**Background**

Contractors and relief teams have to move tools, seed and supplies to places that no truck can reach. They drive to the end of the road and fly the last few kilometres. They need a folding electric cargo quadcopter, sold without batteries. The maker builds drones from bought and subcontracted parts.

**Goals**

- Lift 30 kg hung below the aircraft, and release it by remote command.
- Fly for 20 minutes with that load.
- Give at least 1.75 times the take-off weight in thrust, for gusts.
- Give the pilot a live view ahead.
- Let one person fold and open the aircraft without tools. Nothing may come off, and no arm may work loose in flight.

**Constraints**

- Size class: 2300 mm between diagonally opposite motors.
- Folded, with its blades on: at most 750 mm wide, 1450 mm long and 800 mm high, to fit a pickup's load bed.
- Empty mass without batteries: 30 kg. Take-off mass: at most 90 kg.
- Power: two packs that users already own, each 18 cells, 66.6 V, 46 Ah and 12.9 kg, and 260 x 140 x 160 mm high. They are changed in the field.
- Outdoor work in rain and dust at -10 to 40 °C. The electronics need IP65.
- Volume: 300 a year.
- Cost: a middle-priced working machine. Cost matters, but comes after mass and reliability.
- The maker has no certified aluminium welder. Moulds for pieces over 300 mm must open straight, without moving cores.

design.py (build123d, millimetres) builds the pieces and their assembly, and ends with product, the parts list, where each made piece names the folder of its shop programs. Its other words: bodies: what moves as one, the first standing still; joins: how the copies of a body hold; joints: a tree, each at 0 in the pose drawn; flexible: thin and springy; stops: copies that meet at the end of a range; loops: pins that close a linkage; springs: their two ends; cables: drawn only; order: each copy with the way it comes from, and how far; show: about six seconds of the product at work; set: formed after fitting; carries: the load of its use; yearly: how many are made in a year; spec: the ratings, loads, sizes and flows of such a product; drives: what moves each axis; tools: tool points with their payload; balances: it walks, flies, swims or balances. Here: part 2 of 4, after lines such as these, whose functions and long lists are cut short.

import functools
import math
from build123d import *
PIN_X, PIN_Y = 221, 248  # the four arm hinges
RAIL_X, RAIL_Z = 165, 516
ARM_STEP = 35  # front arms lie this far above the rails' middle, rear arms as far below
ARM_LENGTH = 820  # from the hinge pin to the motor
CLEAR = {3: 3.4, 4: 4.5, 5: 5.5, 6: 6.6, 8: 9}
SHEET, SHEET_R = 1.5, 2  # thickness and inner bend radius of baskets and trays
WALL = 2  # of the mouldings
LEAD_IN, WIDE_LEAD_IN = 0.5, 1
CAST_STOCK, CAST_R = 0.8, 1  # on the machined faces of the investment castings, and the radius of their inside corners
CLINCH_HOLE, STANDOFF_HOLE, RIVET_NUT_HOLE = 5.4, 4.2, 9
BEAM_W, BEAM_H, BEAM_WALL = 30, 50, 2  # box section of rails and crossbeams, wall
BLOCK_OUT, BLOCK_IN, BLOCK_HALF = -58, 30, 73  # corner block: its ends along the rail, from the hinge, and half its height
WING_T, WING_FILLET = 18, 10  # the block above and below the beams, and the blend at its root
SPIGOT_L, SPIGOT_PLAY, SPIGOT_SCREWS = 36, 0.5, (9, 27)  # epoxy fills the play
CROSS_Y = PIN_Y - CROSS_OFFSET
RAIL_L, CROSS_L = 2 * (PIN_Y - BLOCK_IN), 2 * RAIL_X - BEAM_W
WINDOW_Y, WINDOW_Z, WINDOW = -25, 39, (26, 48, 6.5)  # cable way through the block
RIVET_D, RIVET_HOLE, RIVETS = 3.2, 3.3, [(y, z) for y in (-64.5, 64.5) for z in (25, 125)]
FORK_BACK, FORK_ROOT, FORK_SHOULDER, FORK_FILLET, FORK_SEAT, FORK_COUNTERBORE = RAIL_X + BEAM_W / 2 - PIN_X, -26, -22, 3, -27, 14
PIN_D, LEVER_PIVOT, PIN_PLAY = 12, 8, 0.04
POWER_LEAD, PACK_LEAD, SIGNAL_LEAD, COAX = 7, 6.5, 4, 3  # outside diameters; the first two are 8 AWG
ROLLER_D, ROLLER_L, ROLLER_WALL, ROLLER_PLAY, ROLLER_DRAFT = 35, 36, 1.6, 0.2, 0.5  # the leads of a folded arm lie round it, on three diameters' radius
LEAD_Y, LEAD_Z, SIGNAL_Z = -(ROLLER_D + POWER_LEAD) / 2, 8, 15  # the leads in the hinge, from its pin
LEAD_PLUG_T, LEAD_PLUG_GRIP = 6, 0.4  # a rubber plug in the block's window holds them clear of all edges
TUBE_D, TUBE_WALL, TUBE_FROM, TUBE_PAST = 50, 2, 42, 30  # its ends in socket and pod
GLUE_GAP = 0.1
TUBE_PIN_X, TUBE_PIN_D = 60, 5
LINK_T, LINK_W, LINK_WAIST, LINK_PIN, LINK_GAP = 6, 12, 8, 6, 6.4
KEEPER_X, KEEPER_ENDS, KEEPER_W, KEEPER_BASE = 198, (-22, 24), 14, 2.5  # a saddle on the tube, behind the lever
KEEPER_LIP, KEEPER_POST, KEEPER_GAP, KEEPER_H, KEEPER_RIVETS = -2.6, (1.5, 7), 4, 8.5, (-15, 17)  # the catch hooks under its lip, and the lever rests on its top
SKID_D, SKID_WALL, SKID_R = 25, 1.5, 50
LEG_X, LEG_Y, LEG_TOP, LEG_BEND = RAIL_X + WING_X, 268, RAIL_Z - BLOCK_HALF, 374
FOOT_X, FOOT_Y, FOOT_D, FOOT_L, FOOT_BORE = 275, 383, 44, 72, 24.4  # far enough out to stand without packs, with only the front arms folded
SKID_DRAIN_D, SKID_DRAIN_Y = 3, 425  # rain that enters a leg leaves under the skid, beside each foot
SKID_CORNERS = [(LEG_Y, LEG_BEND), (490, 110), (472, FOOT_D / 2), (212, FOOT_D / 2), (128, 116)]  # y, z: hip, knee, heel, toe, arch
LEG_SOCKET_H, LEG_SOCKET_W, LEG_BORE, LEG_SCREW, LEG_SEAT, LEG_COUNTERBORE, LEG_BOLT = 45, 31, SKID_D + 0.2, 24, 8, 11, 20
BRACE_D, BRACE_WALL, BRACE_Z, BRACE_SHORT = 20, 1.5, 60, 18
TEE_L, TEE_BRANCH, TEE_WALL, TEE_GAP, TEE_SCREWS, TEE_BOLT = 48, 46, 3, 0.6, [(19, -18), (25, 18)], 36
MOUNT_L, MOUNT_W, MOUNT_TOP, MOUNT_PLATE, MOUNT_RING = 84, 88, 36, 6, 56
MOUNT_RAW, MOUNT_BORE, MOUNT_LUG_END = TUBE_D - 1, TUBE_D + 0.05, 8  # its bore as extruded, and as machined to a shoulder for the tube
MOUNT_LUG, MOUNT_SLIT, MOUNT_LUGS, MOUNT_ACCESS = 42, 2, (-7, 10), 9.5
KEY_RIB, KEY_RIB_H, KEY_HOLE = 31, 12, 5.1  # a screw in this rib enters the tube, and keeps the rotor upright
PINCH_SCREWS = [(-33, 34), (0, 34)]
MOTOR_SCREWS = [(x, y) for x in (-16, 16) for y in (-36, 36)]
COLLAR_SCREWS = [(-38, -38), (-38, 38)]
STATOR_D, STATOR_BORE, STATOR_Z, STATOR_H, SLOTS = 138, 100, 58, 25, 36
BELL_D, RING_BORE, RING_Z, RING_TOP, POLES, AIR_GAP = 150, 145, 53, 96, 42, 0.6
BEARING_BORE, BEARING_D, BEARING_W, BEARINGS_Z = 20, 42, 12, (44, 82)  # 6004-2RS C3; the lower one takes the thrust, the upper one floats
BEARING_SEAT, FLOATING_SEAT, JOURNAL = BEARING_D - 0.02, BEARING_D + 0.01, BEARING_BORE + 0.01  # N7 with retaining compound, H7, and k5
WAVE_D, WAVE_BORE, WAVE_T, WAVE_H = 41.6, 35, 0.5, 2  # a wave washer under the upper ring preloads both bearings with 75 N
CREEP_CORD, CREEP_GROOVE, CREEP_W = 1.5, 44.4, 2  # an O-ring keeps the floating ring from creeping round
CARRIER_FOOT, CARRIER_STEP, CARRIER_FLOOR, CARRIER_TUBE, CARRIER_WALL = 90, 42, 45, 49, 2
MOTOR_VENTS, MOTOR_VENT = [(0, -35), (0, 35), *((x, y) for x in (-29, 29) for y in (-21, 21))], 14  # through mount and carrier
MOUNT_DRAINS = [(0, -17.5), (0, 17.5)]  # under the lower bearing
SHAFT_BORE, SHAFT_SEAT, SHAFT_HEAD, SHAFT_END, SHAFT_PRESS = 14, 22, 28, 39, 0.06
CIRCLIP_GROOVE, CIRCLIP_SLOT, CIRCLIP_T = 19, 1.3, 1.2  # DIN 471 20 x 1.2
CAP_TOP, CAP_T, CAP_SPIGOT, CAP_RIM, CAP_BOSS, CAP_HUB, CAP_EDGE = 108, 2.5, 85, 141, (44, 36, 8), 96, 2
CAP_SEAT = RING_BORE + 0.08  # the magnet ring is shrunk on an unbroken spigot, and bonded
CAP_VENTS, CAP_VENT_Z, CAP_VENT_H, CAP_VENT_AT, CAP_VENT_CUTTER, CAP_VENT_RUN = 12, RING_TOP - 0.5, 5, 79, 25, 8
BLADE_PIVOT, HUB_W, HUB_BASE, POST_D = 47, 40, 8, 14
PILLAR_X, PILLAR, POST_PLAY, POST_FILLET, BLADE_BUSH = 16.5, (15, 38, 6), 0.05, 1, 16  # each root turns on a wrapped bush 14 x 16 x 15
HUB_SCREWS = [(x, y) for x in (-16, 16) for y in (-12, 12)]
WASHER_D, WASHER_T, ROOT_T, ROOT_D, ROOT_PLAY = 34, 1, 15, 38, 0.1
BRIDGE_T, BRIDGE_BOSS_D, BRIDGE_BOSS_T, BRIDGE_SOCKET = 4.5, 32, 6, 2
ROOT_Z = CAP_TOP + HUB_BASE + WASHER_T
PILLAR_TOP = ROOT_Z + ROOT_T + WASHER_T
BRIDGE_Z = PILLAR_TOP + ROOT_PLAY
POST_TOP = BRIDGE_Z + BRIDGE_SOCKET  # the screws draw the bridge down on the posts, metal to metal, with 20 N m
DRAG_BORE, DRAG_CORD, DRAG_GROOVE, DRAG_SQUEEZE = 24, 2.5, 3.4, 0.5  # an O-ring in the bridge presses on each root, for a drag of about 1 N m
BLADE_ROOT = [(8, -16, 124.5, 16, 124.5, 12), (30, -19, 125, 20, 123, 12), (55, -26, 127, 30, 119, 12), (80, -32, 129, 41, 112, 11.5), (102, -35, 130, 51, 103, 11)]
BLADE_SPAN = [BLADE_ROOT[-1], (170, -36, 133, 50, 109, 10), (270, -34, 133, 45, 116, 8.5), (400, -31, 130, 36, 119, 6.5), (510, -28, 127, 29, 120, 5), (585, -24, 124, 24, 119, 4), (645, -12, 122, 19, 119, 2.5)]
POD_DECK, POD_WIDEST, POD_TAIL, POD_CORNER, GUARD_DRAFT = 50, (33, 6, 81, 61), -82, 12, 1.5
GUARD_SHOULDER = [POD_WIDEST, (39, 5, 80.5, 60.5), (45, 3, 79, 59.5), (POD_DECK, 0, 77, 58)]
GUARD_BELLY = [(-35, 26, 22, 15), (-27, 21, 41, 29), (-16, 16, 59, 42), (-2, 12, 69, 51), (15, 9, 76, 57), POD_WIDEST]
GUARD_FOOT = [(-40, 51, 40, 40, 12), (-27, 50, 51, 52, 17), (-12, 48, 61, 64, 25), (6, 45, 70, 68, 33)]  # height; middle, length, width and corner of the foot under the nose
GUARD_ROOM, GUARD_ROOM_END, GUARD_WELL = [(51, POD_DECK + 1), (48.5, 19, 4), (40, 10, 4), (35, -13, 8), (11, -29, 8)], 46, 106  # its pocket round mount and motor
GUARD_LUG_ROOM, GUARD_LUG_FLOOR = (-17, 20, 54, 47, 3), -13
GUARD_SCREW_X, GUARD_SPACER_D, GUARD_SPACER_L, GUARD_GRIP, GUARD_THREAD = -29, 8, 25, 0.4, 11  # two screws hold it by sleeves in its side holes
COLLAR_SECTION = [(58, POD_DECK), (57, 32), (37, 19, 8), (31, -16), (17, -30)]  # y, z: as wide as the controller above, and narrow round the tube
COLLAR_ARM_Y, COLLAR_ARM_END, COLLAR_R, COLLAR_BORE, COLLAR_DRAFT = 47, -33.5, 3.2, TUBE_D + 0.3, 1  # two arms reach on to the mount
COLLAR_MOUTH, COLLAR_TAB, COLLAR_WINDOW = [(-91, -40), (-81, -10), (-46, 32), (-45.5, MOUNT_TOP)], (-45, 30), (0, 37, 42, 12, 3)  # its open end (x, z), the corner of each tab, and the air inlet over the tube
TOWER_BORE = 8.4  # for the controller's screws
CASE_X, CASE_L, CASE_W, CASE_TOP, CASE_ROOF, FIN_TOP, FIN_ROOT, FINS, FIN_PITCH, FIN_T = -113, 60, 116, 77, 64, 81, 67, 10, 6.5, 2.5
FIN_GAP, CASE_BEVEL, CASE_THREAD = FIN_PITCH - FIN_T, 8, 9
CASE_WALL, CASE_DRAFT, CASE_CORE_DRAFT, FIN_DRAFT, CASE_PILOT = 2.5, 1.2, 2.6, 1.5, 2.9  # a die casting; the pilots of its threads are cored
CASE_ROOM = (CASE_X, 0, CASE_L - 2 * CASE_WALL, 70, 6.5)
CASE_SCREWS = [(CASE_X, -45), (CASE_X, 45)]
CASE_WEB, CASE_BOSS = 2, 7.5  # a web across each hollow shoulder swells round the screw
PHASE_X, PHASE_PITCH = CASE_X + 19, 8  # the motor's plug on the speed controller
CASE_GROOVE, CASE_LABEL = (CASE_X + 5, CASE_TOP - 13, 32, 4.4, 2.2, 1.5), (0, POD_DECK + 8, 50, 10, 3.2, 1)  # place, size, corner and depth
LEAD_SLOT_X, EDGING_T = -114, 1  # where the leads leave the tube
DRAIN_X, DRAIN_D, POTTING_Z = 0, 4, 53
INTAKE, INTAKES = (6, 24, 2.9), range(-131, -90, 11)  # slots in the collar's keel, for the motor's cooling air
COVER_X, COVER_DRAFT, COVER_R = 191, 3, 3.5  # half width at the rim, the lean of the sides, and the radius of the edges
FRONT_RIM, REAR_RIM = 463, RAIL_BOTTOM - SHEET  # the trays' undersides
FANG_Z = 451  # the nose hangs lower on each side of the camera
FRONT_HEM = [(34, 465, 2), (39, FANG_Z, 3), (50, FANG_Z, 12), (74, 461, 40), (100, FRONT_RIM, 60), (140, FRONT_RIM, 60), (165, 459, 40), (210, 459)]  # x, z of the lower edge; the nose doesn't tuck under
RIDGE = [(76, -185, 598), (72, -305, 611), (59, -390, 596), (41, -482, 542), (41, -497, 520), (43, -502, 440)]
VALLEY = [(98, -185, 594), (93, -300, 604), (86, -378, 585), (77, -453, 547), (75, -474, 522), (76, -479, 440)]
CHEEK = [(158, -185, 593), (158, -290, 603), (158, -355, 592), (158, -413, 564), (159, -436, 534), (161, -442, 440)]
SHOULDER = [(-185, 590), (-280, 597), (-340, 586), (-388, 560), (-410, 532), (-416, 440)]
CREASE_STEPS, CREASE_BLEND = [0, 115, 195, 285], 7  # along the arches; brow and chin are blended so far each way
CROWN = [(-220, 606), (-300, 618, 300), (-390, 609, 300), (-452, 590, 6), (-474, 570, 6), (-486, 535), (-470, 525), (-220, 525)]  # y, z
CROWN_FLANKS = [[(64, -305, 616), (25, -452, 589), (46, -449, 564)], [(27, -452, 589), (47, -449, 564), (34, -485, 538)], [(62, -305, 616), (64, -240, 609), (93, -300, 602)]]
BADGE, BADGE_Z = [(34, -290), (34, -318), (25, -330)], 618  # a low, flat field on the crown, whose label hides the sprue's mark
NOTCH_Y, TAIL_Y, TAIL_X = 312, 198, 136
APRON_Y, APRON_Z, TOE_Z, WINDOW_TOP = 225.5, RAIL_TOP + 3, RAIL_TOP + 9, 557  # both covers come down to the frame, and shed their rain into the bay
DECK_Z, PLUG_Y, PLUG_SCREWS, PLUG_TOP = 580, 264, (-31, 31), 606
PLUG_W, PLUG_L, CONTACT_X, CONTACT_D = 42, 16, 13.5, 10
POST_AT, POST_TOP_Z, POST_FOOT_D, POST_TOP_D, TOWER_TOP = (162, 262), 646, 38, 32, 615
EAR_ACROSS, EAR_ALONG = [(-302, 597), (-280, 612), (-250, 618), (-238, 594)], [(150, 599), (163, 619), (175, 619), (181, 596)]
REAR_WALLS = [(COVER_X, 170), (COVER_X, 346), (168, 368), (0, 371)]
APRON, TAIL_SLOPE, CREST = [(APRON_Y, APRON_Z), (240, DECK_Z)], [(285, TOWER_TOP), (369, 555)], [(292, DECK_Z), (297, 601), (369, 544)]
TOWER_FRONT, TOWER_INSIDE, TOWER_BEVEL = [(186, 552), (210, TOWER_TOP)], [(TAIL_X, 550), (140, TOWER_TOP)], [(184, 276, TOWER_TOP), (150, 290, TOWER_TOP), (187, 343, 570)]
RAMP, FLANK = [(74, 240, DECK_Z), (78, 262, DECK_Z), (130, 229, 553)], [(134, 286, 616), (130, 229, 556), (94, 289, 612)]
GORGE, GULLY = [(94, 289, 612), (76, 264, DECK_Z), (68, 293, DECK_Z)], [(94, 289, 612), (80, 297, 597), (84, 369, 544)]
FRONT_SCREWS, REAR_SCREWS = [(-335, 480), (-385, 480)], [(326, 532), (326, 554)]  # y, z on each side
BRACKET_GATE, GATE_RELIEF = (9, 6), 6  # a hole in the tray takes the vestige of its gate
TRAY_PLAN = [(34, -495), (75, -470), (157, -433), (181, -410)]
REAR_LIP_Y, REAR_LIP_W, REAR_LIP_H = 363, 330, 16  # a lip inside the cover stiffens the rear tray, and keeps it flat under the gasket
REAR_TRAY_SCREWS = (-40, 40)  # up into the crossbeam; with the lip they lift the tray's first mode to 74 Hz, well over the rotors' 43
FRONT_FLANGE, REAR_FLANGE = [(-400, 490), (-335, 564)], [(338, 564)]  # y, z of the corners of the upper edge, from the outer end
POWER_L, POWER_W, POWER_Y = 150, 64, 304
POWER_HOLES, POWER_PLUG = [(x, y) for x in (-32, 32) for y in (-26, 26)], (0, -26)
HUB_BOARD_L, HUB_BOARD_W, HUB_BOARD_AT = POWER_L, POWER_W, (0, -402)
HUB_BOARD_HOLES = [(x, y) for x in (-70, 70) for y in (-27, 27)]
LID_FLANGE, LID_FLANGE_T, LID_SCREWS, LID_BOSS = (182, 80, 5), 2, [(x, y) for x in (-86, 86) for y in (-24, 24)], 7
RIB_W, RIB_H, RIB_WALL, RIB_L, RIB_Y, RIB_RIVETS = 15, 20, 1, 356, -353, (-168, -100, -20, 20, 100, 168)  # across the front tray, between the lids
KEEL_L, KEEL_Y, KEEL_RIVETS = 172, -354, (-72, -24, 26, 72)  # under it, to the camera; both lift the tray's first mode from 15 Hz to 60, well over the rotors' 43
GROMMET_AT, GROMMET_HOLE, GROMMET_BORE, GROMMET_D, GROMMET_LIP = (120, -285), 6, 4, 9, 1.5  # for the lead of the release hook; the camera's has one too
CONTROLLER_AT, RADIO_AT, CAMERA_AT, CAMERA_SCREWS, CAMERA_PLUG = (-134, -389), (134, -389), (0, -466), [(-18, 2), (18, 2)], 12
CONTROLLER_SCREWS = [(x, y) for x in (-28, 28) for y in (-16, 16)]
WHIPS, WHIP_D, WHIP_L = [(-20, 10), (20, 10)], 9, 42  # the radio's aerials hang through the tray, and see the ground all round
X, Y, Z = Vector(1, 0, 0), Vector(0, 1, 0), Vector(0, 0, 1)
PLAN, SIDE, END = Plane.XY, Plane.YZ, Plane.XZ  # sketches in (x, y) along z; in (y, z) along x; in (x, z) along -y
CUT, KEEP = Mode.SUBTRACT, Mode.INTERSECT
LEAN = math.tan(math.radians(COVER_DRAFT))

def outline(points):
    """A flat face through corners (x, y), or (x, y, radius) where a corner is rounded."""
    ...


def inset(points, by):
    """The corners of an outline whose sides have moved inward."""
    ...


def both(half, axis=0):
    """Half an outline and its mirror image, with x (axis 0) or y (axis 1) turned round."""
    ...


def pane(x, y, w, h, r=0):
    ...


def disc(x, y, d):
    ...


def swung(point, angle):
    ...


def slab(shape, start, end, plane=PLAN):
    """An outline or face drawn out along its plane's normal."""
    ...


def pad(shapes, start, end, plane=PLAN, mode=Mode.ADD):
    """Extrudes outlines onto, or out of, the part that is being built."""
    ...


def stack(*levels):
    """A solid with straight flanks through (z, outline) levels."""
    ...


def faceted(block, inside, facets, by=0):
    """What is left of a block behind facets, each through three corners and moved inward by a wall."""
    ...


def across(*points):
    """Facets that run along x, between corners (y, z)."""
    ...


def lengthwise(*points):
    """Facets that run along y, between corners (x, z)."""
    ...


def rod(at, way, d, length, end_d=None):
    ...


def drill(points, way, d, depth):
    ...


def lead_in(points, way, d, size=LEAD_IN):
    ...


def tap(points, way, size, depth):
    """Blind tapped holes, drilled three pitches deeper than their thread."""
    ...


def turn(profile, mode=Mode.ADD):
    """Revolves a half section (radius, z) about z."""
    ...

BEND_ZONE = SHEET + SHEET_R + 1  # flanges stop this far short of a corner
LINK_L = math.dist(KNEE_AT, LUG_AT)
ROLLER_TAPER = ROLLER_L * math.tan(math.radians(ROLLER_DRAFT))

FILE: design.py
def make_roller():
    """A hub and a rim, which a web joins at the top."""
    bore, rim, web = (PIN_D + ROLLER_PLAY) / 2, ROLLER_D / 2, ROLLER_L - ROLLER_WALL
    hub, inside = bore + ROLLER_WALL, rim - ROLLER_WALL
    with BuildPart() as roller:
        turn([(bore + ROLLER_TAPER, 0), (hub, 0), (hub + ROLLER_TAPER, web, 0.8), (inside - ROLLER_TAPER, web, 0.8), (inside, 0), (rim, 0), (rim - ROLLER_TAPER, ROLLER_L, 1.5), (bore, ROLLER_L)])
    return roller.part


LEAD_PLUG = pane(0, 0, WINDOW[1] + LEAD_PLUG_GRIP, WINDOW[0] + LEAD_PLUG_GRIP, WINDOW[2] + LEAD_PLUG_GRIP / 2)
LEAD_PLUG_HOLES = [(ARM_STEP + z - WINDOW_Z, LEAD_Y - WINDOW_Y, d - LEAD_PLUG_GRIP) for z, d in ((-LEAD_Z, POWER_LEAD), (LEAD_Z, POWER_LEAD), (SIGNAL_Z, SIGNAL_LEAD))]


def make_lead_plug():
    """x points away from the rail, and y toward the bay. The fork's smaller window keeps it in."""
    with BuildPart() as plug:
        pad([LEAD_PLUG], -LEAD_PLUG_T / 2, LEAD_PLUG_T / 2)
        pad([disc(*hole) for hole in LEAD_PLUG_HOLES], -LEAD_PLUG_T / 2, LEAD_PLUG_T / 2, mode=CUT)
    return plug.part


LINK_END = [(9, LINK_WAIST / 2, 10), (3, LINK_W / 2, 6), (-LINK_W / 2, LINK_W / 2, LINK_W / 2)]
LINK = both(LINK_END[::-1] + [(LINK_L - x, y, r) for x, y, r in LINK_END], 1)
LINK_EYE = 6.1


def make_link():
    with BuildPart() as link:
        pad([LINK], -LINK_T / 2, LINK_T / 2)
        drill([(x, 0, LINK_T / 2) for x in (0, LINK_L)], -Z, LINK_EYE, LINK_T)
    return link.part


LEAD_SLOT = pane(ARM_LENGTH + LEAD_SLOT_X, 0, 50, 30, 12)


def arm_tube(hand):
    """Carbon tube, bought cut, drilled and ground at its ends; x from the hinge pin. The keeper's holes lie on the side of the latch."""
    with BuildPart() as tube:
        pad([disc(0, 0, TUBE_D)], TUBE_FROM, ARM_LENGTH + TUBE_PAST, SIDE)
        pad([disc(0, 0, TUBE_D - 2 * TUBE_WALL)], TUBE_FROM, ARM_LENGTH + TUBE_PAST, SIDE, CUT)
        drill([(TUBE_PIN_X, TUBE_D, 0)], -Y, TUBE_PIN_D, 2 * TUBE_D)
        drill([(ARM_LENGTH, -TUBE_D, 0)], Y, KEY_HOLE, TUBE_D)
        drill([(KEEPER_X + x, 0, 0) for x in KEEPER_RIVETS], Y * -hand, RIVET_HOLE, TUBE_D)
        pad([LEAD_SLOT], 0, TUBE_D, mode=CUT)
    return tube.part


def make_arm_tube_cw():
    return arm_tube(1)


def make_arm_tube_ccw():
    return arm_tube(-1)


def make_slot_edging():
    """A rubber channel round the slot in the tube, which keeps the leads off the carbon."""
    ring = lambda over: rod((ARM_LENGTH / 2, 0, 0), X, TUBE_D + 2 * over, ARM_LENGTH).cut(rod((0, 0, 0), X, TUBE_D - 2 * (TUBE_WALL + over), 2 * ARM_LENGTH))
    groove, stock = ring(0).cut(slab(LEAD_SLOT, 0, TUBE_D)), ring(EDGING_T)
    with BuildPart() as edging:
        pad([inset(LEAD_SLOT, -2)], 0, TUBE_D)
        pad([inset(LEAD_SLOT, EDGING_T)], 0, TUBE_D, mode=CUT)
        add(stock, mode=KEEP)
        add(groove, mode=CUT)
    return edging.part


# ======== Landing gear ========
def skid_point(y, z):
    """The legs splay outward in one plane below their hips."""
    return Vector(FOOT_X + (LEG_X - FOOT_X) * (z - FOOT_D / 2) / (LEG_BEND - FOOT_D / 2), y, z)


SKID_HALF = [Vector(LEG_X, LEG_Y, LEG_TOP), *(skid_point(y, z) for y, z in SKID_CORNERS)]
SKID_PATH = [Vector(p.X, -p.Y, p.Z) for p in SKID_HALF] + SKID_HALF[::-1]
SKID_DRAINS = [(FOOT_X, s * SKID_DRAIN_Y, (FOOT_D - SKID_D) / 2) for s in (1, -1)]
SLOPE = (SKID_HALF[5] - SKID_HALF[4]).normalized()  # from the rear toe up to the arch
TEE_AT = SKID_HALF[4] + SLOPE * ((BRACE_Z - SKID_HALF[4].Z) / SLOPE.Z)
TEE_SKEW = 90 - SLOPE.get_angle(-X)
BRACE_L = round(2 * (TEE_AT.X - BRACE_SHORT))


def make_skid():
    with BuildPart() as skid:
        with BuildLine() as path:
            FilletPolyline(*SKID_PATH, radius=SKID_R)
        with BuildSketch(Plane(SKID_PATH[0], z_dir=-Z)):
            Circle(SKID_D / 2)
            Circle(SKID_D / 2 - SKID_WALL, mode=CUT)
        sweep(path=path.wire())
        drill([(LEG_X + SKID_D, s * LEG_Y, LEG_TOP - LEG_BOLT) for s in (1, -1)], -X, CLEAR[5], 2 * SKID_D)
        drill(SKID_DRAINS, Z, SKID_DRAIN_D, SKID_D / 2)
    return skid.part


def cross_tube_holes():
    return [((s * (TEE_AT.X - TEE_BOLT), 0, BRACE_D / 2), -Z, CLEAR[4], BRACE_D) for s in (1, -1)]


def make_cross_tube():
    with BuildPart() as tube:
        pad([disc(0, 0, BRACE_D)], -BRACE_L / 2, BRACE_L / 2, SIDE)
        pad([disc(0, 0, BRACE_D - 2 * BRACE_WALL)], -BRACE_L / 2, BRACE_L / 2, SIDE, CUT)
        add([rod(*hole) for hole in cross_tube_holes()], mode=CUT)
    return tube.part


TEE_RUN = Vector(*swung((0, 1), -TEE_SKEW))
TEE_WEB, TEE_BOSS = TEE_WALL + TEE_GAP / 2, BRACE_D / 2 + TEE_WALL + 0.3


def tee_bores():
    return [rod(TEE_RUN * -TEE_L, TEE_RUN, SKID_D, 2 * TEE_L), rod((0, 0, 0), X, BRACE_D, 2 * TEE_BRANCH)]


def tee_half(side):
    """Half a clamp that joins the cross tube (along x) to the skid; the halves part at z = 0."""
    with BuildPart() as half:
        add([rod(TEE_RUN * (-TEE_L / 2), TEE_RUN, SKID_D + 2 * TEE_WALL, TEE_L), rod((0, 0, 0), X, BRACE_D + 2 * TEE_WALL, TEE_BRANCH)])
        pad([[(0, -16), (8, -24, 4), (23, -24, 6), (TEE_BRANCH - 4, -8), (TEE_BRANCH - 4, 8), (29, 24, 6), (19, 24, 3), (8, 18)]], -TEE_WEB, TEE_WEB)
        pad([disc(TEE_BOLT, 0, 9)], -TEE_BOSS, TEE_BOSS)
        add(tee_bores(), mode=CUT)
        drill([(x, y, SKID_D) for x, y in (*TEE_SCREWS, (TEE_BOLT, 0))], -Z, CLEAR[4], 2 * SKID_D)
        pad([pane(0, 0, 200, 200)], side * TEE_GAP / 2, side * SKID_D, mode=KEEP)
    return half.part


def make_tee_upper():
    return tee_half(1)


def make_tee_lower():
    return tee_half(-1)


def make_foot():
    """A rubber sleeve of three rings."""
    r, ring = FOOT_D / 2, FOOT_L / 6
    with BuildPart() as foot:
        turn(both([(r - 4, ring - 1.5), (r, ring - 1.5, 1)][::-1] + [(r - 4, ring + 1.5), (r, ring + 1.5, 1), (r, FOOT_L / 2, 2), (FOOT_BORE / 2, FOOT_L / 2)], 1))
    return foot.part


def make_leg_socket():
    """Hangs from z = 0."""
    with BuildPart() as socket:
        pad([pane(0, 0, WING_T, 2 * LEG_SCREW + 22, 5), pane(0, 0, LEG_SOCKET_W, LEG_SOCKET_W + 2, 11)], 0, -LEG_SOCKET_H)
        fillet([e for e in socket.edges().filter_by(Axis.Z) if abs(abs(e.center().X) - WING_T / 2) < 0.01 and abs(e.center().Y) < LEG_SCREW], 4.5)
        pad([both([(LEG_SCREW + 11, 1), (LEG_SCREW + 11, -LEG_SEAT - 6), (16.5, -LEG_SOCKET_H + 4, 10), (16.5, -LEG_SOCKET_H)])], -LEG_SOCKET_W, LEG_SOCKET_W, SIDE, KEEP)
        drill([(0, 0, 0)], -Z, LEG_BORE, LEG_SOCKET_H)
        lead_in([(0, 0, -LEG_SOCKET_H)], Z, LEG_BORE, WIDE_LEAD_IN)
        drill([(0, s * LEG_SCREW, 0) for s in (1, -1)], -Z, CLEAR[6], LEG_SOCKET_H)
        drill([(0, s * LEG_SCREW, -LEG_SEAT) for s in (1, -1)], -Z, LEG_COUNTERBORE, LEG_SOCKET_H)
        drill([(LEG_SOCKET_W, 0, -LEG_BOLT)], -X, CLEAR[5], 2 * LEG_SOCKET_W)
    return socket.part


# ======== Rotor pod ========
def mount_section():
    """The motor mount's extruded section (y, z): a ring with a lug, under a plate."""
    under, (low, high) = MOUNT_TOP - MOUNT_PLATE, MOUNT_LUGS
    with BuildSketch() as section:
        Circle(MOUNT_RING / 2)
        add(outline(both([(MOUNT_W / 2, MOUNT_TOP, 1), (MOUNT_W / 2, under, 1), (13, under, 2), (13, 20)])))
        add(outline([(20, low), (MOUNT_LUG, low, 1), (MOUNT_LUG, high, 1), (20, high)]))
        add(outline(both([(-20, KEY_RIB_H / 2), (-KEY_RIB, KEY_RIB_H / 2, 1)], 1)))
        Circle(MOUNT_RAW / 2, mode=CUT)
    return section.face()


def mount_holes():
    """Point, way, diameter, depth and thread of the mount's holes."""
    low, high = MOUNT_LUGS
    holes = [((x, y, MOUNT_TOP), -Z, CLEAR[5], MOUNT_PLATE, 0) for x, y in MOTOR_SCREWS] + [((x, y, MOUNT_TOP), -Z, 4, MOUNT_PLATE, 4) for x, y in COLLAR_SCREWS]
    holes += [((x, y, low), Z, MOUNT_ACCESS, high - low, 0) for x, y in MOTOR_SCREWS if y > 0 and x < MOUNT_LUG_END]  # lets the key reach a motor screw
    holes += [((x, y, MOUNT_TOP), -Z, d, MOUNT_PLATE + 0.5, 0) for spots, d in ((MOTOR_VENTS, MOTOR_VENT), (MOUNT_DRAINS, DRAIN_D)) for x, y in spots]
    holes += [((0, -KEY_RIB, 0), Y, 5, KEY_RIB - TUBE_D / 2 + 0.2, 5)]
    return holes + [hole for x, y in PINCH_SCREWS for hole in (((x, y, low), Z, CLEAR[5], -low - MOUNT_SLIT / 2, 0), ((x, y, MOUNT_SLIT / 2), Z, 5, high - MOUNT_SLIT / 2, 5))]


def make_motor_mount():
    section = mount_section()
    with BuildPart() as mount:
        pad([section], -MOUNT_L / 2, MOUNT_L / 2, SIDE)
        pad([pane(MOUNT_LUG, 0, MOUNT_LUG, MOUNT_SLIT)], -MOUNT_L / 2, MOUNT_L / 2, SIDE, CUT)
        pad([[(MOUNT_LUG_END, MOUNT_LUG), (MOUNT_LUG_END, MOUNT_RING / 2 + 0.5, 6.5), (MOUNT_L, MOUNT_RING / 2 + 0.5), (MOUNT_L, MOUNT_LUG)]], *MOUNT_LUGS, mode=CUT)
        drill([(-MOUNT_L / 2, 0, 0)], X, MOUNT_BORE, MOUNT_L / 2 + TUBE_PAST)
        lead_in([(-MOUNT_L / 2, 0, 0)], X, MOUNT_BORE, WIDE_LEAD_IN)
        add([rod(*hole[:4]) for hole in mount_holes()], mode=CUT)
        for at, way in GUARD_SCREWS:
            tap([at], -way, 4, GUARD_THREAD)
    return mount.part


CARRIER_TOP = BEARINGS_Z[1] + BEARING_W
CARRIER_SEAT, CARRIER_RIM = STATOR_BORE - GLUE_GAP, STATOR_Z + STATOR_H
CARRIER_SHOULDER, CARRIER_WAIST, CARRIER_RELIEF, CARRIER_LEDGE = STATOR_BORE + 4, WAVE_BORE, 41, 3
LOWER_STOP, UPPER_STOP, CREEP_Z = BEARINGS_Z[0] + BEARING_W, BEARINGS_Z[1] - WAVE_H, BEARINGS_Z[1] + BEARING_W / 2


def make_stator_carrier():
    lower, upper, waist, tube, seat_r = BEARING_SEAT / 2, FLOATING_SEAT / 2, CARRIER_WAIST / 2, CARRIER_TUBE / 2, CARRIER_SEAT / 2
    with BuildPart() as carrier:
        turn([(lower + LEAD_IN, MOUNT_TOP), (CARRIER_FOOT / 2, MOUNT_TOP), (CARRIER_FOOT / 2, CARRIER_STEP), (seat_r, CARRIER_STEP), (seat_r, STATOR_Z - CARRIER_LEDGE), (CARRIER_SHOULDER / 2, STATOR_Z - CARRIER_LEDGE),
              (CARRIER_SHOULDER / 2, STATOR_Z), (seat_r, STATOR_Z), (seat_r, CARRIER_RIM - LEAD_IN), (seat_r - LEAD_IN, CARRIER_RIM), (seat_r - CARRIER_WALL, CARRIER_RIM), (seat_r - CARRIER_WALL, CARRIER_FLOOR),
              (tube, CARRIER_FLOOR), (tube, CARRIER_TOP), (upper + LEAD_IN, CARRIER_TOP), (upper, CARRIER_TOP - LEAD_IN), (upper, UPPER_STOP), (waist, UPPER_STOP), (waist, LOWER_STOP), (lower, LOWER_STOP), (lower, MOUNT_TOP + LEAD_IN)])
        pad([disc(0, 0, CARRIER_RELIEF)], LOWER_STOP + CARRIER_LEDGE, UPPER_STOP - CARRIER_LEDGE, mode=CUT)
        pad([disc(0, 0, CREEP_GROOVE)], CREEP_Z - CREEP_W / 2, CREEP_Z + CREEP_W / 2, mode=CUT)
        drill([(x, y, MOUNT_TOP) for x, y in MOTOR_SCREWS], Z, 5, CARRIER_FLOOR - MOUNT_TOP)
        drill([(x, y, MOUNT_TOP) for x, y in MOTOR_VENTS], Z, MOTOR_VENT, CARRIER_FLOOR - MOUNT_TOP)
    return carrier.part

SHAFT_TOP, SHAFT_PILOT = CAP_TOP + 3, SHAFT_HEAD - 0.06


def make_motor_shaft():
    r, groove, seat_r = JOURNAL / 2, CIRCLIP_GROOVE / 2, (SHAFT_SEAT + SHAFT_PRESS) / 2
    with BuildPart() as shaft:
        turn([(SHAFT_BORE / 2, SHAFT_END), (r - LEAD_IN, SHAFT_END), (r, SHAFT_END + LEAD_IN), (r, BEARINGS_Z[0] - CIRCLIP_SLOT), (groove, BEARINGS_Z[0] - CIRCLIP_SLOT), (groove, BEARINGS_Z[0]), (r, BEARINGS_Z[0]),
              (r, CAP_HUB), (seat_r - 0.3, CAP_HUB), (seat_r, CAP_HUB + 0.8), (seat_r, CAP_TOP), (SHAFT_PILOT / 2, CAP_TOP), (SHAFT_PILOT / 2, SHAFT_TOP - LEAD_IN), (SHAFT_PILOT / 2 - LEAD_IN, SHAFT_TOP), (SHAFT_BORE / 2, SHAFT_TOP)])
    return shaft.part


def make_bell_cap():
    """The top of the motor bell. The slots in its rim, just over the magnet ring, throw the cooling air out."""
    r, spigot, vent = BELL_D / 2, CAP_SEAT / 2, pane(CAP_VENT_AT + 10, 0, CAP_VENT_CUTTER + 20, CAP_VENT_CUTTER + CAP_VENT_RUN, CAP_VENT_CUTTER / 2)
    with BuildPart() as cap:
        turn([(0, CAP_TOP - CAP_T), (CAP_RIM / 2, CAP_TOP - CAP_T), (CAP_RIM / 2, CAP_SPIGOT), (spigot - LEAD_IN, CAP_SPIGOT), (spigot, CAP_SPIGOT + LEAD_IN), (spigot, RING_TOP), (r, RING_TOP), (r, CAP_TOP - CAP_EDGE), (r - CAP_EDGE, CAP_TOP), (0, CAP_TOP)])
        pad([pane(0, 0, *CAP_BOSS)], CAP_HUB, CAP_TOP - CAP_T)
        drill([(0, 0, CAP_TOP)], -Z, SHAFT_SEAT, CAP_TOP - CAP_HUB)
        lead_in([(0, 0, CAP_TOP)], -Z, SHAFT_SEAT)
        pad([[swung(p, 360 * k / CAP_VENTS) for p in vent] for k in range(CAP_VENTS)], CAP_VENT_Z, CAP_VENT_Z + CAP_VENT_H, mode=CUT)
        drill([(x, y, CAP_TOP) for x, y in HUB_SCREWS], -Z, 5, CAP_TOP - CAP_HUB)
    return cap.part


HUB_PLAN = pane(0, 0, 2 * BLADE_PIVOT + HUB_W, HUB_W, HUB_W / 2)
HUB_SEAT, HUB_PILOT, HUB_COUNTERBORE = CAP_TOP + 9, SHAFT_TOP + 0.5, 9.5
POSTS = [(-BLADE_PIVOT, 0), (BLADE_PIVOT, 0)]


def make_blade_hub():
    """Two posts for the blades and two pillars that stop them, on a base whose blind pilot shuts the hollow shaft against rain."""
    base = CAP_TOP + HUB_BASE
    with BuildPart() as hub:
        pad([HUB_PLAN], CAP_TOP, base)
        pad([disc(x, y, POST_D - POST_PLAY) for x, y in POSTS], base, POST_TOP)
        fillet([e for wire in hub.faces().filter_by(Plane.XY).sort_by(Axis.Z)[1].inner_wires() for e in wire.edges()], POST_FILLET)
        chamfer(hub.edges().group_by(Axis.Z)[-1], LEAD_IN)
        pad([pane(s * PILLAR_X, 0, *PILLAR) for s in (1, -1)], base, PILLAR_TOP)
        drill([(0, 0, CAP_TOP)], Z, SHAFT_HEAD, HUB_PILOT - CAP_TOP)
        lead_in([(0, 0, CAP_TOP)], Z, SHAFT_HEAD)
        drill([(x, y, POST_TOP) for x, y in POSTS], -Z, 8, POST_TOP - CAP_TOP)
        drill([(x, y, PILLAR_TOP) for x, y in HUB_SCREWS], -Z, CLEAR[5], PILLAR_TOP - CAP_TOP)
        drill([(x, y, PILLAR_TOP) for x, y in HUB_SCREWS], -Z, HUB_COUNTERBORE, PILLAR_TOP - HUB_SEAT)
    return hub.part


BRIDGE_HOLES = {8.4: POSTS, 7: HUB_SCREWS, 12: [(0, 0)]}
DRAG_TOP = PILLAR_TOP + DRAG_CORD - DRAG_SQUEEZE


def make_blade_bridge():
    """Ties the tops of both posts, which sit in its sockets."""
    ring = DRAG_BORE + DRAG_CORD
    with BuildPart() as bridge:
        pad([HUB_PLAN], BRIDGE_Z, BRIDGE_Z + BRIDGE_T)
        pad([disc(x, y, BRIDGE_BOSS_D) for x, y in POSTS], BRIDGE_Z + BRIDGE_T, BRIDGE_Z + BRIDGE_BOSS_T)
        pad([disc(x, y, ring + DRAG_GROOVE) - disc(x, y, ring - DRAG_GROOVE) for x, y in POSTS], BRIDGE_Z, DRAG_TOP, mode=CUT)
        drill([(x, y, BRIDGE_Z) for x, y in POSTS], Z, POST_D, BRIDGE_SOCKET)
        for d, spots in BRIDGE_HOLES.items():
            drill([(x, y, BRIDGE_Z) for x, y in spots], Z, d, BRIDGE_BOSS_T)
    return bridge.part


def aerofoil(x, lead_y, lead_z, trail_y, trail_z, thick):
    lead, chord = Vector(x, lead_y, lead_z), Vector(0, trail_y - lead_y, trail_z - lead_z)
    up, camber = X.cross(chord).normalized(), 0.04 * chord.length * min(x / BLADE_SPAN[0][0], 1) ** 2
    spot = lambda f, side: lead + chord * f + up * (4 * camber * f * (1 - f) + side * (1.25 * thick * math.sqrt(f) * (1 - f) + 0.4 * f))
    steps = (1, 0.75, 0.5, 0.28, 0.12, 0.03)
    points = [*(spot(f, 1) for f in steps), lead, *(spot(f, -1) for f in reversed(steps))]
    turns = [-math.sqrt(f) for f in steps] + [0] + [math.sqrt(f) for f in reversed(steps)]
    return Wire([Edge.make_spline(points, parameters=turns), Edge.make_line(points[-1], points[0])])


@functools.cache
def make_blade_cw():
    """A bought carbon blade, about its pivot."""
    r = ROOT_D / 2
    with BuildPart() as blade:
        pad([both([(-r, r, r - 0.01), (16, r, 30), (46, 3, 4)], 1)], ROOT_Z, ROOT_Z + ROOT_T)
        add([Solid.make_loft([aerofoil(*row) for row in rows]) for rows in (BLADE_ROOT, BLADE_SPAN)])
        drill([(0, 0, ROOT_Z)], Z, BLADE_BUSH, ROOT_T)
    return blade.part


def make_blade_ccw():
    return mirror(make_blade_cw(), Plane.XZ)


def pod_plan(level):
    """The guard's outline at one level: a round nose, and sides that run in to the tail."""
    z, centre, r, half = level
    tail = POD_TAIL + abs(z - POD_WIDEST[0]) * math.tan(math.radians(GUARD_DRAFT))
    leaves = math.atan2(half, tail - centre) - math.acos(r / math.hypot(tail - centre, half))
    corners = [Vector(x, y, z) for x, y in both([(centre + r * math.cos(leaves), r * math.sin(leaves)), (tail, half)], 1)]
    return Wire([*(Edge.make_line(a, b) for a, b in zip(corners, corners[1:])), Edge.make_three_point_arc(corners[-1], (centre + r, 0, z), corners[0])])


@functools.cache
def guard_body():
    """A round belly with a foot under its nose, and a shoulder that draws in to the motor bell."""
    belly, shoulder = (Solid.make_loft([pod_plan(level) for level in levels]) for levels in (GUARD_BELLY, GUARD_SHOULDER))
    foot = Solid.make_loft([outline(pane(x, 0, *size)).outer_wire().moved(Pos(0, 0, z)) for z, x, *size in GUARD_FOOT])
    return belly.fuse(shoulder, foot.fillet(3, foot.edges().group_by(Axis.Z)[0]))


def guard_room():
    """The pocket, which is open above and toward the collar."""
    lean, (_, floor, _) = math.tan(math.radians(2 * GUARD_DRAFT)), GUARD_ROOM[-1]
    plan = pane(GUARD_ROOM_END - 100, 0, 200, 2 * GUARD_ROOM[0][0] + 2, 6)
    trough = slab(both(GUARD_ROOM), GUARD_ROOM_END - 200, 2 * GUARD_ROOM_END, SIDE) & stack((floor - 1, plan), (POD_DECK + 1, inset(plan, (floor - POD_DECK) * lean)))
    lug = stack((GUARD_LUG_FLOOR, pane(*GUARD_LUG_ROOM)), (MOUNT_TOP, inset(pane(*GUARD_LUG_ROOM), (GUARD_LUG_FLOOR - MOUNT_TOP) * lean)))
    return trough.fuse(lug, rod((0, 0, MOUNT_TOP + 2), Z, GUARD_WELL, POD_DECK - MOUNT_TOP, GUARD_WELL + 2), rod((DRAIN_X, 0, floor + 1), -Z, DRAIN_D + 1, 12, DRAIN_D))


GUARD_SCREWS = [(Vector(GUARD_SCREW_X, s * MOUNT_W / 2, MOUNT_TOP - MOUNT_PLATE / 2), Y * s) for s in (1, -1)]  # on the edges of the mount's plate


def guard_holes():
    return [rod(at, way, GUARD_SPACER_D - GUARD_GRIP, 80) for at, way in GUARD_SCREWS]


def make_pod_guard():
    """One moulding of tough, closed-cell foam, which takes knocks for the motor."""
    skin, room = guard_body(), guard_room()
    with BuildPart() as guard:
        add(skin)
        add(room, mode=CUT)
        add(guard_holes(), mode=CUT)
    return guard.part


@functools.cache
def collar_body(wall=0):
    """The collar as a solid, or with a wall the room in it."""
    tail, front, w, low = CASE_X - CASE_L / 2, CASE_X + CASE_L / 2, CASE_W / 2 + 2, COLLAR_SECTION[-1][1]
    plan = inset(both([(0, COLLAR_ARM_Y), (front, COLLAR_ARM_Y), (front, w), (tail + POD_CORNER + 2, w), (tail, w - POD_CORNER - 2)], 1), COLLAR_R)
    section = inset(both([(COLLAR_SECTION[0][0], POD_DECK + COLLAR_R), *COLLAR_SECTION[1:]]), COLLAR_R)
    core = slab(section, tail, 0, SIDE) & stack((low, inset(plan, (POD_DECK - low) * math.tan(math.radians(COLLAR_DRAFT)))), (POD_DECK, plan))
    mouth = slab([*COLLAR_MOUTH, (COLLAR_ARM_END - 1, MOUNT_TOP), (COLLAR_ARM_END, POD_DECK), (20, POD_DECK), (20, COLLAR_MOUTH[0][1])], -w, w, END)
    return offset(core, COLLAR_R - wall, mode=Mode.PRIVATE).split(PLAN.offset(POD_DECK), Keep.BOTTOM).cut(mouth)


def tower_pins():
    """The hollows of the two screw towers, which open in the underside of the collar's wide part."""
    return [rod((x, y, POD_DECK - WALL), -Z, TOWER_BORE, 40, TOWER_BORE + 1.4).fuse(rod((x, y, POD_DECK), -Z, CLEAR[4], 2 * WALL)) for x, y in CASE_SCREWS]


def collar_openings():
    """For the tube and for the cooling air, through the tail."""
    tail = CASE_X - CASE_L / 2
    return [slab(shape, tail - 40, tail + 2 * WALL, SIDE) for shape in (disc(0, 0, COLLAR_BORE), pane(*COLLAR_WINDOW))]


def make_pod_collar():
    """Carries the speed controller. Its tail sits round the tube, and its arms are screwed down on the mount."""
    skin, room, (tab_x, tab_y) = collar_body(), collar_body(WALL), COLLAR_TAB
    towers = [rod((x, y, POD_DECK), -Z, TOWER_BORE + 2 * WALL, 42, TOWER_BORE + 2 * WALL + 1.4) for x, y in CASE_SCREWS]
    tabs = [slab([(tab_x, s * tab_y), (0, s * tab_y), (0, s * CASE_W), (tab_x, s * CASE_W)], MOUNT_TOP, MOUNT_TOP + WALL).cut(rod((0, 0, 0), Z, CARRIER_FOOT + 2, POD_DECK)) for s in (1, -1)]
    with BuildPart() as collar:
        add(skin)
        add(room.cut(*towers, *tabs), mode=CUT)
        add([*tower_pins(), *collar_openings()], mode=CUT)
        drill([(x, y, MOUNT_TOP) for x, y in COLLAR_SCREWS], Z, CLEAR[4], WALL)
        pad([pane(x, 0, *INTAKE) for x in INTAKES], COLLAR_SECTION[-1][1], COLLAR_SECTION[-1][1] + WALL, mode=CUT)
    return collar.part


def drafted(plan, top, degrees):
    """Rises from the pod's deck with leaning sides."""
    return stack((POD_DECK, plan), (top, inset(plan, (top - POD_DECK) * math.tan(math.radians(degrees)))))


def case_room():
    room = drafted(pane(*CASE_ROOM), CASE_ROOF, CASE_CORE_DRAFT)
    return room.fillet(CAST_R, room.faces().sort_by(Axis.Z)[-1].edges())


def case_hollows():
    """Under both shoulders, before and behind the screw."""
    (x, y), near, far, reach, top = CASE_SCREWS[1], CASE_ROOM[3] / 2 + CASE_WALL, CASE_W / 2 - CASE_WALL, CASE_L / 2 - CASE_WALL, CASE_TOP - CASE_WALL
    web = lambda s: [(x + s * CASE_WEB / 2, far, 2.5), (x + s * (CASE_BOSS / 2 + 0.5), y, 5), (x + s * CASE_WEB / 2, near, 2.5)]
    plans = [[*web(1), (x + reach, near, 3), (x + reach, far, 3)], [*web(-1), (x - reach, near, 3), (x - reach, far - POD_CORNER + 1.5, 3), (x - reach + POD_CORNER - 1.5, far, 3)]]
    bevel = Plane((x, far, top - CASE_BEVEL + 1.5), z_dir=(0, 1, 1))
    hollows = [drafted(plan, top, CASE_CORE_DRAFT).split(bevel, Keep.BOTTOM) for plan in plans]
    return hollows + [hollow.mirror(END) for hollow in hollows]


def case_recesses():
    """The groove in each side and the label's field in the tail, each with the way that it faces."""
    w, tail = CASE_W / 2, CASE_X - CASE_L / 2
    return [*((slab(pane(*CASE_GROOVE[:-1]), s * (w - CASE_GROOVE[-1]), s * 2 * w, END), -Y * s) for s in (1, -1)), (slab(pane(*CASE_LABEL[:-1]), tail + CASE_LABEL[-1], tail - CASE_L, SIDE), -X)]


def case_casting():
    w, l, lean = CASE_W / 2, CASE_L / 2, (FIN_TOP - FIN_ROOT) * math.tan(math.radians(FIN_DRAFT))
    plan = both([(CASE_X + l, w, 4), (CASE_X - l + POD_CORNER, w), (CASE_X - l, w - POD_CORNER)], 1)
    gap = both([(FIN_GAP / 2, FIN_ROOT, 1.5), (FIN_GAP / 2 + lean, FIN_TOP)])
    field = FINS * FIN_PITCH / 2
    with BuildPart() as case:
        add(drafted(plan, FIN_TOP, CASE_DRAFT))
        pad([both([(w, POD_DECK), (w, CASE_TOP - CASE_BEVEL), (w - CASE_BEVEL, CASE_TOP), (field, CASE_TOP), (field, FIN_TOP)])], CASE_X - l, CASE_X + l, SIDE, KEEP)
        pad([outline(gap).moved(Pos(k * FIN_PITCH - field, 0)) for k in range(FINS + 1)], CASE_X - l, CASE_X + l, SIDE, CUT)
        add([case_room(), *case_hollows(), *(recess for recess, _ in case_recesses())], mode=CUT)
        add([rod((x, y, POD_DECK), Z, CASE_PILOT, 8, CASE_PILOT - 0.8) for x, y in CASE_SCREWS], mode=CUT)
    return case.part


def make_controller_case():
    """A finned hood, open below, in which the speed controller is potted."""
    casting = case_casting()
    with BuildPart() as case:
        add(casting)
        tap([(x, y, POD_DECK) for x, y in CASE_SCREWS], Z, 4, CASE_THREAD)
    return case.part


def stator_teeth():
    r, half = STATOR_D / 2, 2.4
    return [[swung(p, 360 * k / SLOTS) for p in both([(STATOR_BORE / 2 + 3, half), (r - 2.6, half), (r - 1.6, 4.7), (r - 0.17, 4.7)], 1)] for k in range(SLOTS)]


def make_stator_core():
    with BuildPart() as core:
        pad([disc(0, 0, STATOR_BORE + 8), *stator_teeth()], STATOR_Z, STATOR_Z + STATOR_H)
        drill([(0, 0, STATOR_Z)], Z, STATOR_BORE, STATOR_H)
    return core.part


def make_stator_winding():
    inner, outer, low, high = STATOR_BORE / 2 + 4.5, STATOR_D / 2 - 3, STATOR_Z - 4, STATOR_Z + STATOR_H + 4
    with BuildPart() as winding:
        turn([(inner, low), (outer, low), (outer, high), (inner, high)])
        pad(stator_teeth(), STATOR_Z, STATOR_Z + STATOR_H, mode=CUT)
        pad([[swung(p, 360 * (k + 0.5) / SLOTS) for p in pane(outer - 5, 0, 20, 1.2)] for k in range(SLOTS)], low + 2, high, mode=CUT)
    return winding.part


def make_magnet_ring():
    face = STATOR_D / 2 + AIR_GAP
    with BuildPart() as ring:
        turn([(RING_BORE / 2, RING_Z), (BELL_D / 2, RING_Z), (BELL_D / 2, RING_TOP), (RING_BORE / 2, RING_TOP)])
        pad([[swung(p, 360 * k / POLES) for p in pane(face + 1.6, 0, 3.2, 8.6)] for k in range(POLES)], STATOR_Z - 1, STATOR_Z + STATOR_H + 1)
    return ring.part


def make_speed_controller():
    """A bought power stage: its transistors lie against the hood's roof, its capacitors and plugs hang below."""
    with BuildPart() as unit:
        pad([pane(CASE_X, 0, 53, 68, 6)], CASE_ROOF - 6, CASE_ROOF - 4)
        pad([pane(CASE_X + x, 11 * (k - 2.5), 11, 10) for x in (-14, 14) for k in range(6)], CASE_ROOF - 4, CASE_ROOF)
        add([rod((CASE_X - 18, s * 24, CASE_ROOF - 11), X, 10.4, 36) for s in (1, -1)])
        pad([pane(CASE_X + 2, 0, 10, 28, 2), pane(PHASE_X, 0, 9, 26, 2)], CASE_ROOF - 12, CASE_ROOF - 6)
    return unit.part


def make_potting():
    """Poured into the hood over the power stage; only the undersides of its capacitors and plugs stay free."""
    unit, room = make_speed_controller(), case_room()
    with BuildPart() as resin:
        add(room)
        split(bisect_by=PLAN.offset(POTTING_Z))
        add(unit, mode=CUT)
    return resin.part


# ======== Covers ========
def cover_side(z, rim):
    return COVER_X - (z - rim) * LEAN


def creases(wall):
    """The front cover's creases from side to side; with a wall, those of the room under it."""
    half = [[Vector(p) for p in line] for line in (RIDGE, VALLEY, CHEEK, [(cover_side(z, FRONT_RIM), y, z) for y, z in SHOULDER])]
    lines = [[Vector(-p.X, p.Y, p.Z) for p in line] for line in reversed(half)] + half
    moved = []
    for i, line in enumerate(lines):
        moved.append([])
        for j, p in enumerate(line):
            along = ((line[min(j + 1, len(line) - 1)] - p).normalized() if j < len(line) - 1 else Vector()) + ((p - line[j - 1]).normalized() if j else Vector())
            flank = Vector(math.copysign(1, p.X), 0, LEAN).normalized()
            m = along.cross(p - lines[i - 1][j]).normalized() if i else flank
            n = along.cross(lines[i + 1][j] - p).normalized() if i < len(lines) - 1 else flank
            moved[-1].append(p - (m + n) * (wall / (1 + m.dot(n))))
    return moved


def hood(wall):
    """The front cover's main form, lofted from side to side, with rounded shoulders."""
    wires = []
    for line in creases(wall):
        (brow, chin, foot), arch = line[3:], Edge.make_spline(line[:4], parameters=CREASE_STEPS)
        slope, drop, heel = (chin - brow).normalized() * CREASE_BLEND, (foot - chin).normalized() * CREASE_BLEND, Vector(foot.X, line[0].Y, foot.Z)
        arch, facet, skirt = arch.trim(0, 1 - CREASE_BLEND / arch.length), Edge.make_line(brow + slope, chin - slope), Edge.make_line(chin + drop, foot)
        blend = lambda a, b: Edge.make_spline([a @ 1, b @ 0], tangents=[a % 1, b % 0])
        wires.append(Wire([arch, blend(arch, facet), facet, blend(facet, skirt), skirt, Edge.make_line(foot, heel), Edge.make_line(heel, line[0])]))
    form = Solid.make_loft(wires, ruled=True)
    sides = form.faces().sort_by(Axis.X)
    return form.fillet(COVER_R - wall, [e for side in (sides[0], sides[-1]) for e in side.edges() if e.center().Z > FANG_Z and e.center().Y < -TAIL_Y])


@functools.cache
def front_body(wall=0):
    """The front cover as a solid, or with a wall the room under it."""
    flanks = [[(s * x, y, z) for x, y, z in facet] for facet in CROWN_FLANKS for s in (1, -1)]
    crown = faceted(slab(inset(CROWN, wall), -80, 80, SIDE), (0, -350, 590), flanks, wall)
    ear = offset(faceted(slab(pane(165, -270, 60, 100), 585, 630), (168, -265, 605), [*across(*EAR_ACROSS), *lengthwise(*EAR_ALONG)], COVER_R), COVER_R - wall)
    tail = slab(inset([(-520, 400), (-TAIL_Y + 10, 400), (-TAIL_Y - 1, 584, 8), (-TAIL_Y - 56, 640), (-520, 640)], wall), -200, 200, SIDE)
    bay = stack(*((z, inset(pane(0, -100, 2 * x, 2 * (y - 100), 6), -wall * k)) for x, y, z, k in ((TAIL_X - 8, APRON_Y - 8, 400, 1), (TAIL_X, APRON_Y, APRON_Z, 1), (TAIL_X + 6, 254, 630, 1.06))))
    deck = stack((DECK_Z - wall, inset(both([(54, -289, 8), (84, -220)]), -0.7 * wall)), (630, inset(both([(72, -310, 8), (118, -220)]), -wall)))
    badge = stack((BADGE_Z - 8 - wall, inset(both(BADGE), 0.4 * wall - 8)), (BADGE_Z - wall, inset(both(BADGE), 0.4 * wall)))
    return (hood(wall).fuse(crown, badge, ear, mirror(ear, SIDE)) & tail).cut(bay, deck, slab(pane(0, -350, 500, 500), 380, FANG_Z))


def deck_openings(y):
    return [slab(pane(0, y, PLUG_W + 4, PLUG_L + 3, 3), DECK_Z - WALL, DECK_Z), *(rod((x, y, DECK_Z), -Z, CLEAR[3], WALL) for x in PLUG_SCREWS)]


def side_screws(spots, rim):
    """Where the cover screws bear, and the way that their heads face."""
    return [(Vector(s * cover_side(z, rim), y, z), Vector(s, 0, LEAN).normalized()) for s in (1, -1) for y, z in spots]


def notch(plan, low, high):
    """A cut-out that opens downward. Its edges lean more than the walls, for the steel that shuts there."""
    return stack((low, inset(plan, (low - high) * 1.5 * LEAN)), (high, plan))


def frame_notches(end, low):
    """Room for the crossbeam, the rails and the corner plates, at the front (-1) or rear (1)."""
    return [notch(pane(0, end * (NOTCH_Y - 100), 500, 200), low, APRON_Z), *(notch(pane(s * (RAIL_X + 24), end * 170, 80, 100), low, TOE_Z) for s in (1, -1))]


def front_notches():
    """The hem, and room for the frame and the forks."""
    hem = slab(both([*FRONT_HEM, (FRONT_HEM[-1][0], FANG_Z - 10)]), 200, 520, END)
    return [hem, *frame_notches(-1, FANG_Z - 1), *(notch(pane(s * (PIN_X + FORK_BACK + 19), 51 - NOTCH_Y, 40, 98), FANG_Z - 1, RAIL_Z + BLOCK_HALF + 1) for s in (1, -1))]


def front_moulding():
    skin, room = front_body(), front_body(WALL)
    with BuildPart() as cover:
        add(skin)
        add(room, mode=CUT)
        for opening in (*front_notches(), *deck_openings(-PLUG_Y)):
            add(opening, mode=CUT)
    return cover.part


def drilled_cover(moulding, screws, rim):
    with BuildPart() as cover:
        add(moulding)
        add([rod(at + way, -way, CLEAR[4], 2 * WALL) for at, way in side_screws(screws, rim)], mode=CUT)
    return cover.part


def make_front_cover():
    return drilled_cover(front_moulding(), FRONT_SCREWS, FRONT_RIM)


@functools.cache
def rear_core():
    """The rear cover with sharp edges, one edge radius under its skin: a shelf, a crest behind it, and on each side a faceted flank and a tower."""
    block = lambda x: slab(pane(x / 2, 280, x, 260), REAR_RIM - 20, TOWER_TOP - COVER_R)
    walls = [[(*a, REAR_RIM), (*b, REAR_RIM), Vector(*a, REAR_RIM + 1) + Z.cross(Vector(b) - Vector(a)).normalized() * LEAN] for a, b in zip(REAR_WALLS, REAR_WALLS[1:])]
    apron = across((APRON_Y - LEAN * (APRON_Z - REAR_RIM), REAR_RIM), *APRON)
    shelf = faceted(block(RAIL_X), (10, 270, 540), [*apron, *across((0, DECK_Z), (310, DECK_Z), (311, 400)), RAMP], COVER_R)
    crest = faceted(block(120), (10, 320, 540), [*across(*CREST), *walls], COVER_R)
    flank = faceted(block(RAIL_X), (130, 300, 540), [*apron, FLANK, GORGE, GULLY, *across(*TAIL_SLOPE), *walls], COVER_R)
    tower = faceted(block(200), (160, 260, 560), [*across(*TOWER_FRONT), *lengthwise(*TOWER_INSIDE), TOWER_BEVEL, *across(*TAIL_SLOPE), *walls], COVER_R)
    half = shelf.fuse(crest, flank, tower)
    return half.fuse(mirror(half, SIDE)).clean()


@functools.cache
def rear_body(wall=0):
    """The rear cover as a solid with its antenna posts, or with a wall the room under it."""
    with BuildPart() as post:
        foot, top = POST_FOOT_D / 2 - wall, POST_TOP_D / 2 - wall
        turn([(0, TOWER_TOP - 4), (foot + 0.4, TOWER_TOP - 4), (top, POST_TOP_Z - wall, 4 - wall), (0, POST_TOP_Z - wall)])
    with BuildPart() as body:
        add(offset(rear_core(), COVER_R - wall, mode=Mode.PRIVATE))
        with Locations(*((s * POST_AT[0], POST_AT[1]) for s in (1, -1))):
            add(post.part)
        split(bisect_by=PLAN.offset(REAR_RIM))
    return body.part


def rear_moulding():
    skin, room = rear_body(), rear_body(WALL)
    with BuildPart() as cover:
        add(skin)
        add(room, mode=CUT)
        for opening in (*frame_notches(1, REAR_RIM - 1), *(notch(pane(s * 200, 246, 40, 92), REAR_RIM - 1, WINDOW_TOP) for s in (1, -1)), *deck_openings(PLUG_Y)):
            add(opening, mode=CUT)
    return cover.part


def make_rear_cover():
    return drilled_cover(rear_moulding(), REAR_SCREWS, REAR_RIM)


@functools.cache
def housing_body(wall=0):
    octagon = lambda w, l, cut: both(both([(w / 2 - cut, l / 2), (w / 2, l / 2 - cut)], 1))
    body = stack((0, inset(octagon(92, 40, 8), wall)), (7 - 0.4 * wall, inset(octagon(91.5, 39.5, 8), wall)), (PLUG_TOP - DECK_Z - wall, inset(octagon(52, 24, 4), 0.7 * wall)))
    return body.fillet(WALL / 2 + (WALL - wall) / 2, body.edges().group_by(Axis.Z)[-1])


def make_socket_housing():
    """Carries a battery socket on a cover's deck."""
    skin, room, top = housing_body(), housing_body(WALL), PLUG_TOP - DECK_Z
    with BuildPart() as housing:
        add(skin)
        add(room.cut(*(rod((x, 0, 0), Z, 5.6, top, 6.8) for x in PLUG_SCREWS)), mode=CUT)
        add([rod((x, 0, 0), Z, 2.6, 15, 2.2) for x in PLUG_SCREWS], mode=CUT)
        pad([pane(0, 0, PLUG_W, PLUG_L, 3)], top - WALL, top, mode=CUT)
    return housing.part


# ======== Trays and electronics ========
TRAY_X = COVER_X - WALL / math.cos(math.radians(COVER_DRAFT))  # the side flanges lie against the covers
TAB_Y, TONGUE_Y = BLOCK_OUT - PIN_Y, -CROSS_Y - BEAM_W / 2
FRONT_FLOOR = both(TRAY_PLAN + [(TRAY_X - BEND_ZONE, FRONT_FLANGE[0][0] - 4), (TRAY_X - BEND_ZONE, TAB_Y - BEND_ZONE), (RAIL_X - 20, TAB_Y - BEND_ZONE, 3), (RAIL_X - 20, TONGUE_Y - BEND_ZONE, 3)])
REAR_FLOOR = both([(RAIL_X - 16, CROSS_Y - 12, 3), (RAIL_X - 16, CROSS_Y + 14, 3), (100, CROSS_Y + 14, 5), (100, BEND_ZONE - TAB_Y, 5), (TRAY_X - BEND_ZONE, BEND_ZONE - TAB_Y), (TRAY_X - BEND_ZONE, 343), (COVER_X - 19, REAR_LIP_Y - BEND_ZONE, 3)])
FRONT_STANDOFFS = [(x, y - POWER_Y) for x, y in POWER_HOLES] + [(HUB_BOARD_AT[0] + x, HUB_BOARD_AT[1] + y) for x, y in HUB_BOARD_HOLES]
REAR_STANDOFFS = [(x, y + POWER_Y) for x, y in POWER_HOLES]
LIDS = [(0, -POWER_Y, FRONT_RIM + SHEET), (*HUB_BOARD_AT, FRONT_RIM + SHEET), (0, POWER_Y, REAR_RIM + SHEET)]
LID_NUTS = [(x + i, y + j, z - SHEET) for x, y, z in LIDS for i, j in LID_SCREWS]

CONTROLLER_HOLES = [(CONTROLLER_AT[0] + x, CONTROLLER_AT[1] + y) for x, y in CONTROLLER_SCREWS]
RIB_HOLES, KEEL_HOLES = [(x, RIB_Y) for x in RIB_RIVETS], [(0, KEEL_Y + y) for y in KEEL_RIVETS]
FRONT_FLOOR_HOLES = [(x, y, STANDOFF_HOLE) for x, y in FRONT_STANDOFFS] + [(CAMERA_AT[0] + x, CAMERA_AT[1] + y, CLEAR[4]) for x, y in CAMERA_SCREWS] + [(*at, GROMMET_HOLE) for at in (GROMMET_AT, CAMERA_AT)]
FRONT_FLOOR_HOLES += [(CAMERA_AT[0] + BRACKET_GATE[0], CAMERA_AT[1] + BRACKET_GATE[1], GATE_RELIEF)]
FRONT_FLOOR_HOLES += [(x, y, CLINCH_HOLE) for x, y, _ in LID_NUTS if y < 0] + [(x, y, CLEAR[4]) for x, y in CONTROLLER_HOLES] + [(x, y, RIVET_HOLE) for x, y in RIB_HOLES + KEEL_HOLES]
FRONT_FLOOR_HOLES += [(RADIO_AT[0] + x, RADIO_AT[1] + y, WHIP_D + 1) for x, y in WHIPS]
REAR_FLOOR_HOLES = [(x, y, STANDOFF_HOLE) for x, y in REAR_STANDOFFS] + [(e * (CROSS_L / 2 - s), CROSS_Y, CLEAR[5]) for e in (1, -1) for s in SPIGOT_SCREWS]
REAR_FLOOR_HOLES += [(x, y, CLINCH_HOLE) for x, y, _ in LID_NUTS if y > 0] + [(x, CROSS_Y, CLEAR[5]) for x in REAR_TRAY_SCREWS]


def gusset(rim, edge):
    """A side flange's corners (y, height) above its bend, from its outer end to the corner block."""
    inner = math.copysign(-TAB_Y + BEND_ZONE, edge[0][0])
    return [(edge[0][0], 0), *((y, z - rim) for y, z in edge), (inner, edge[-1][1] - rim), (inner, 0)]
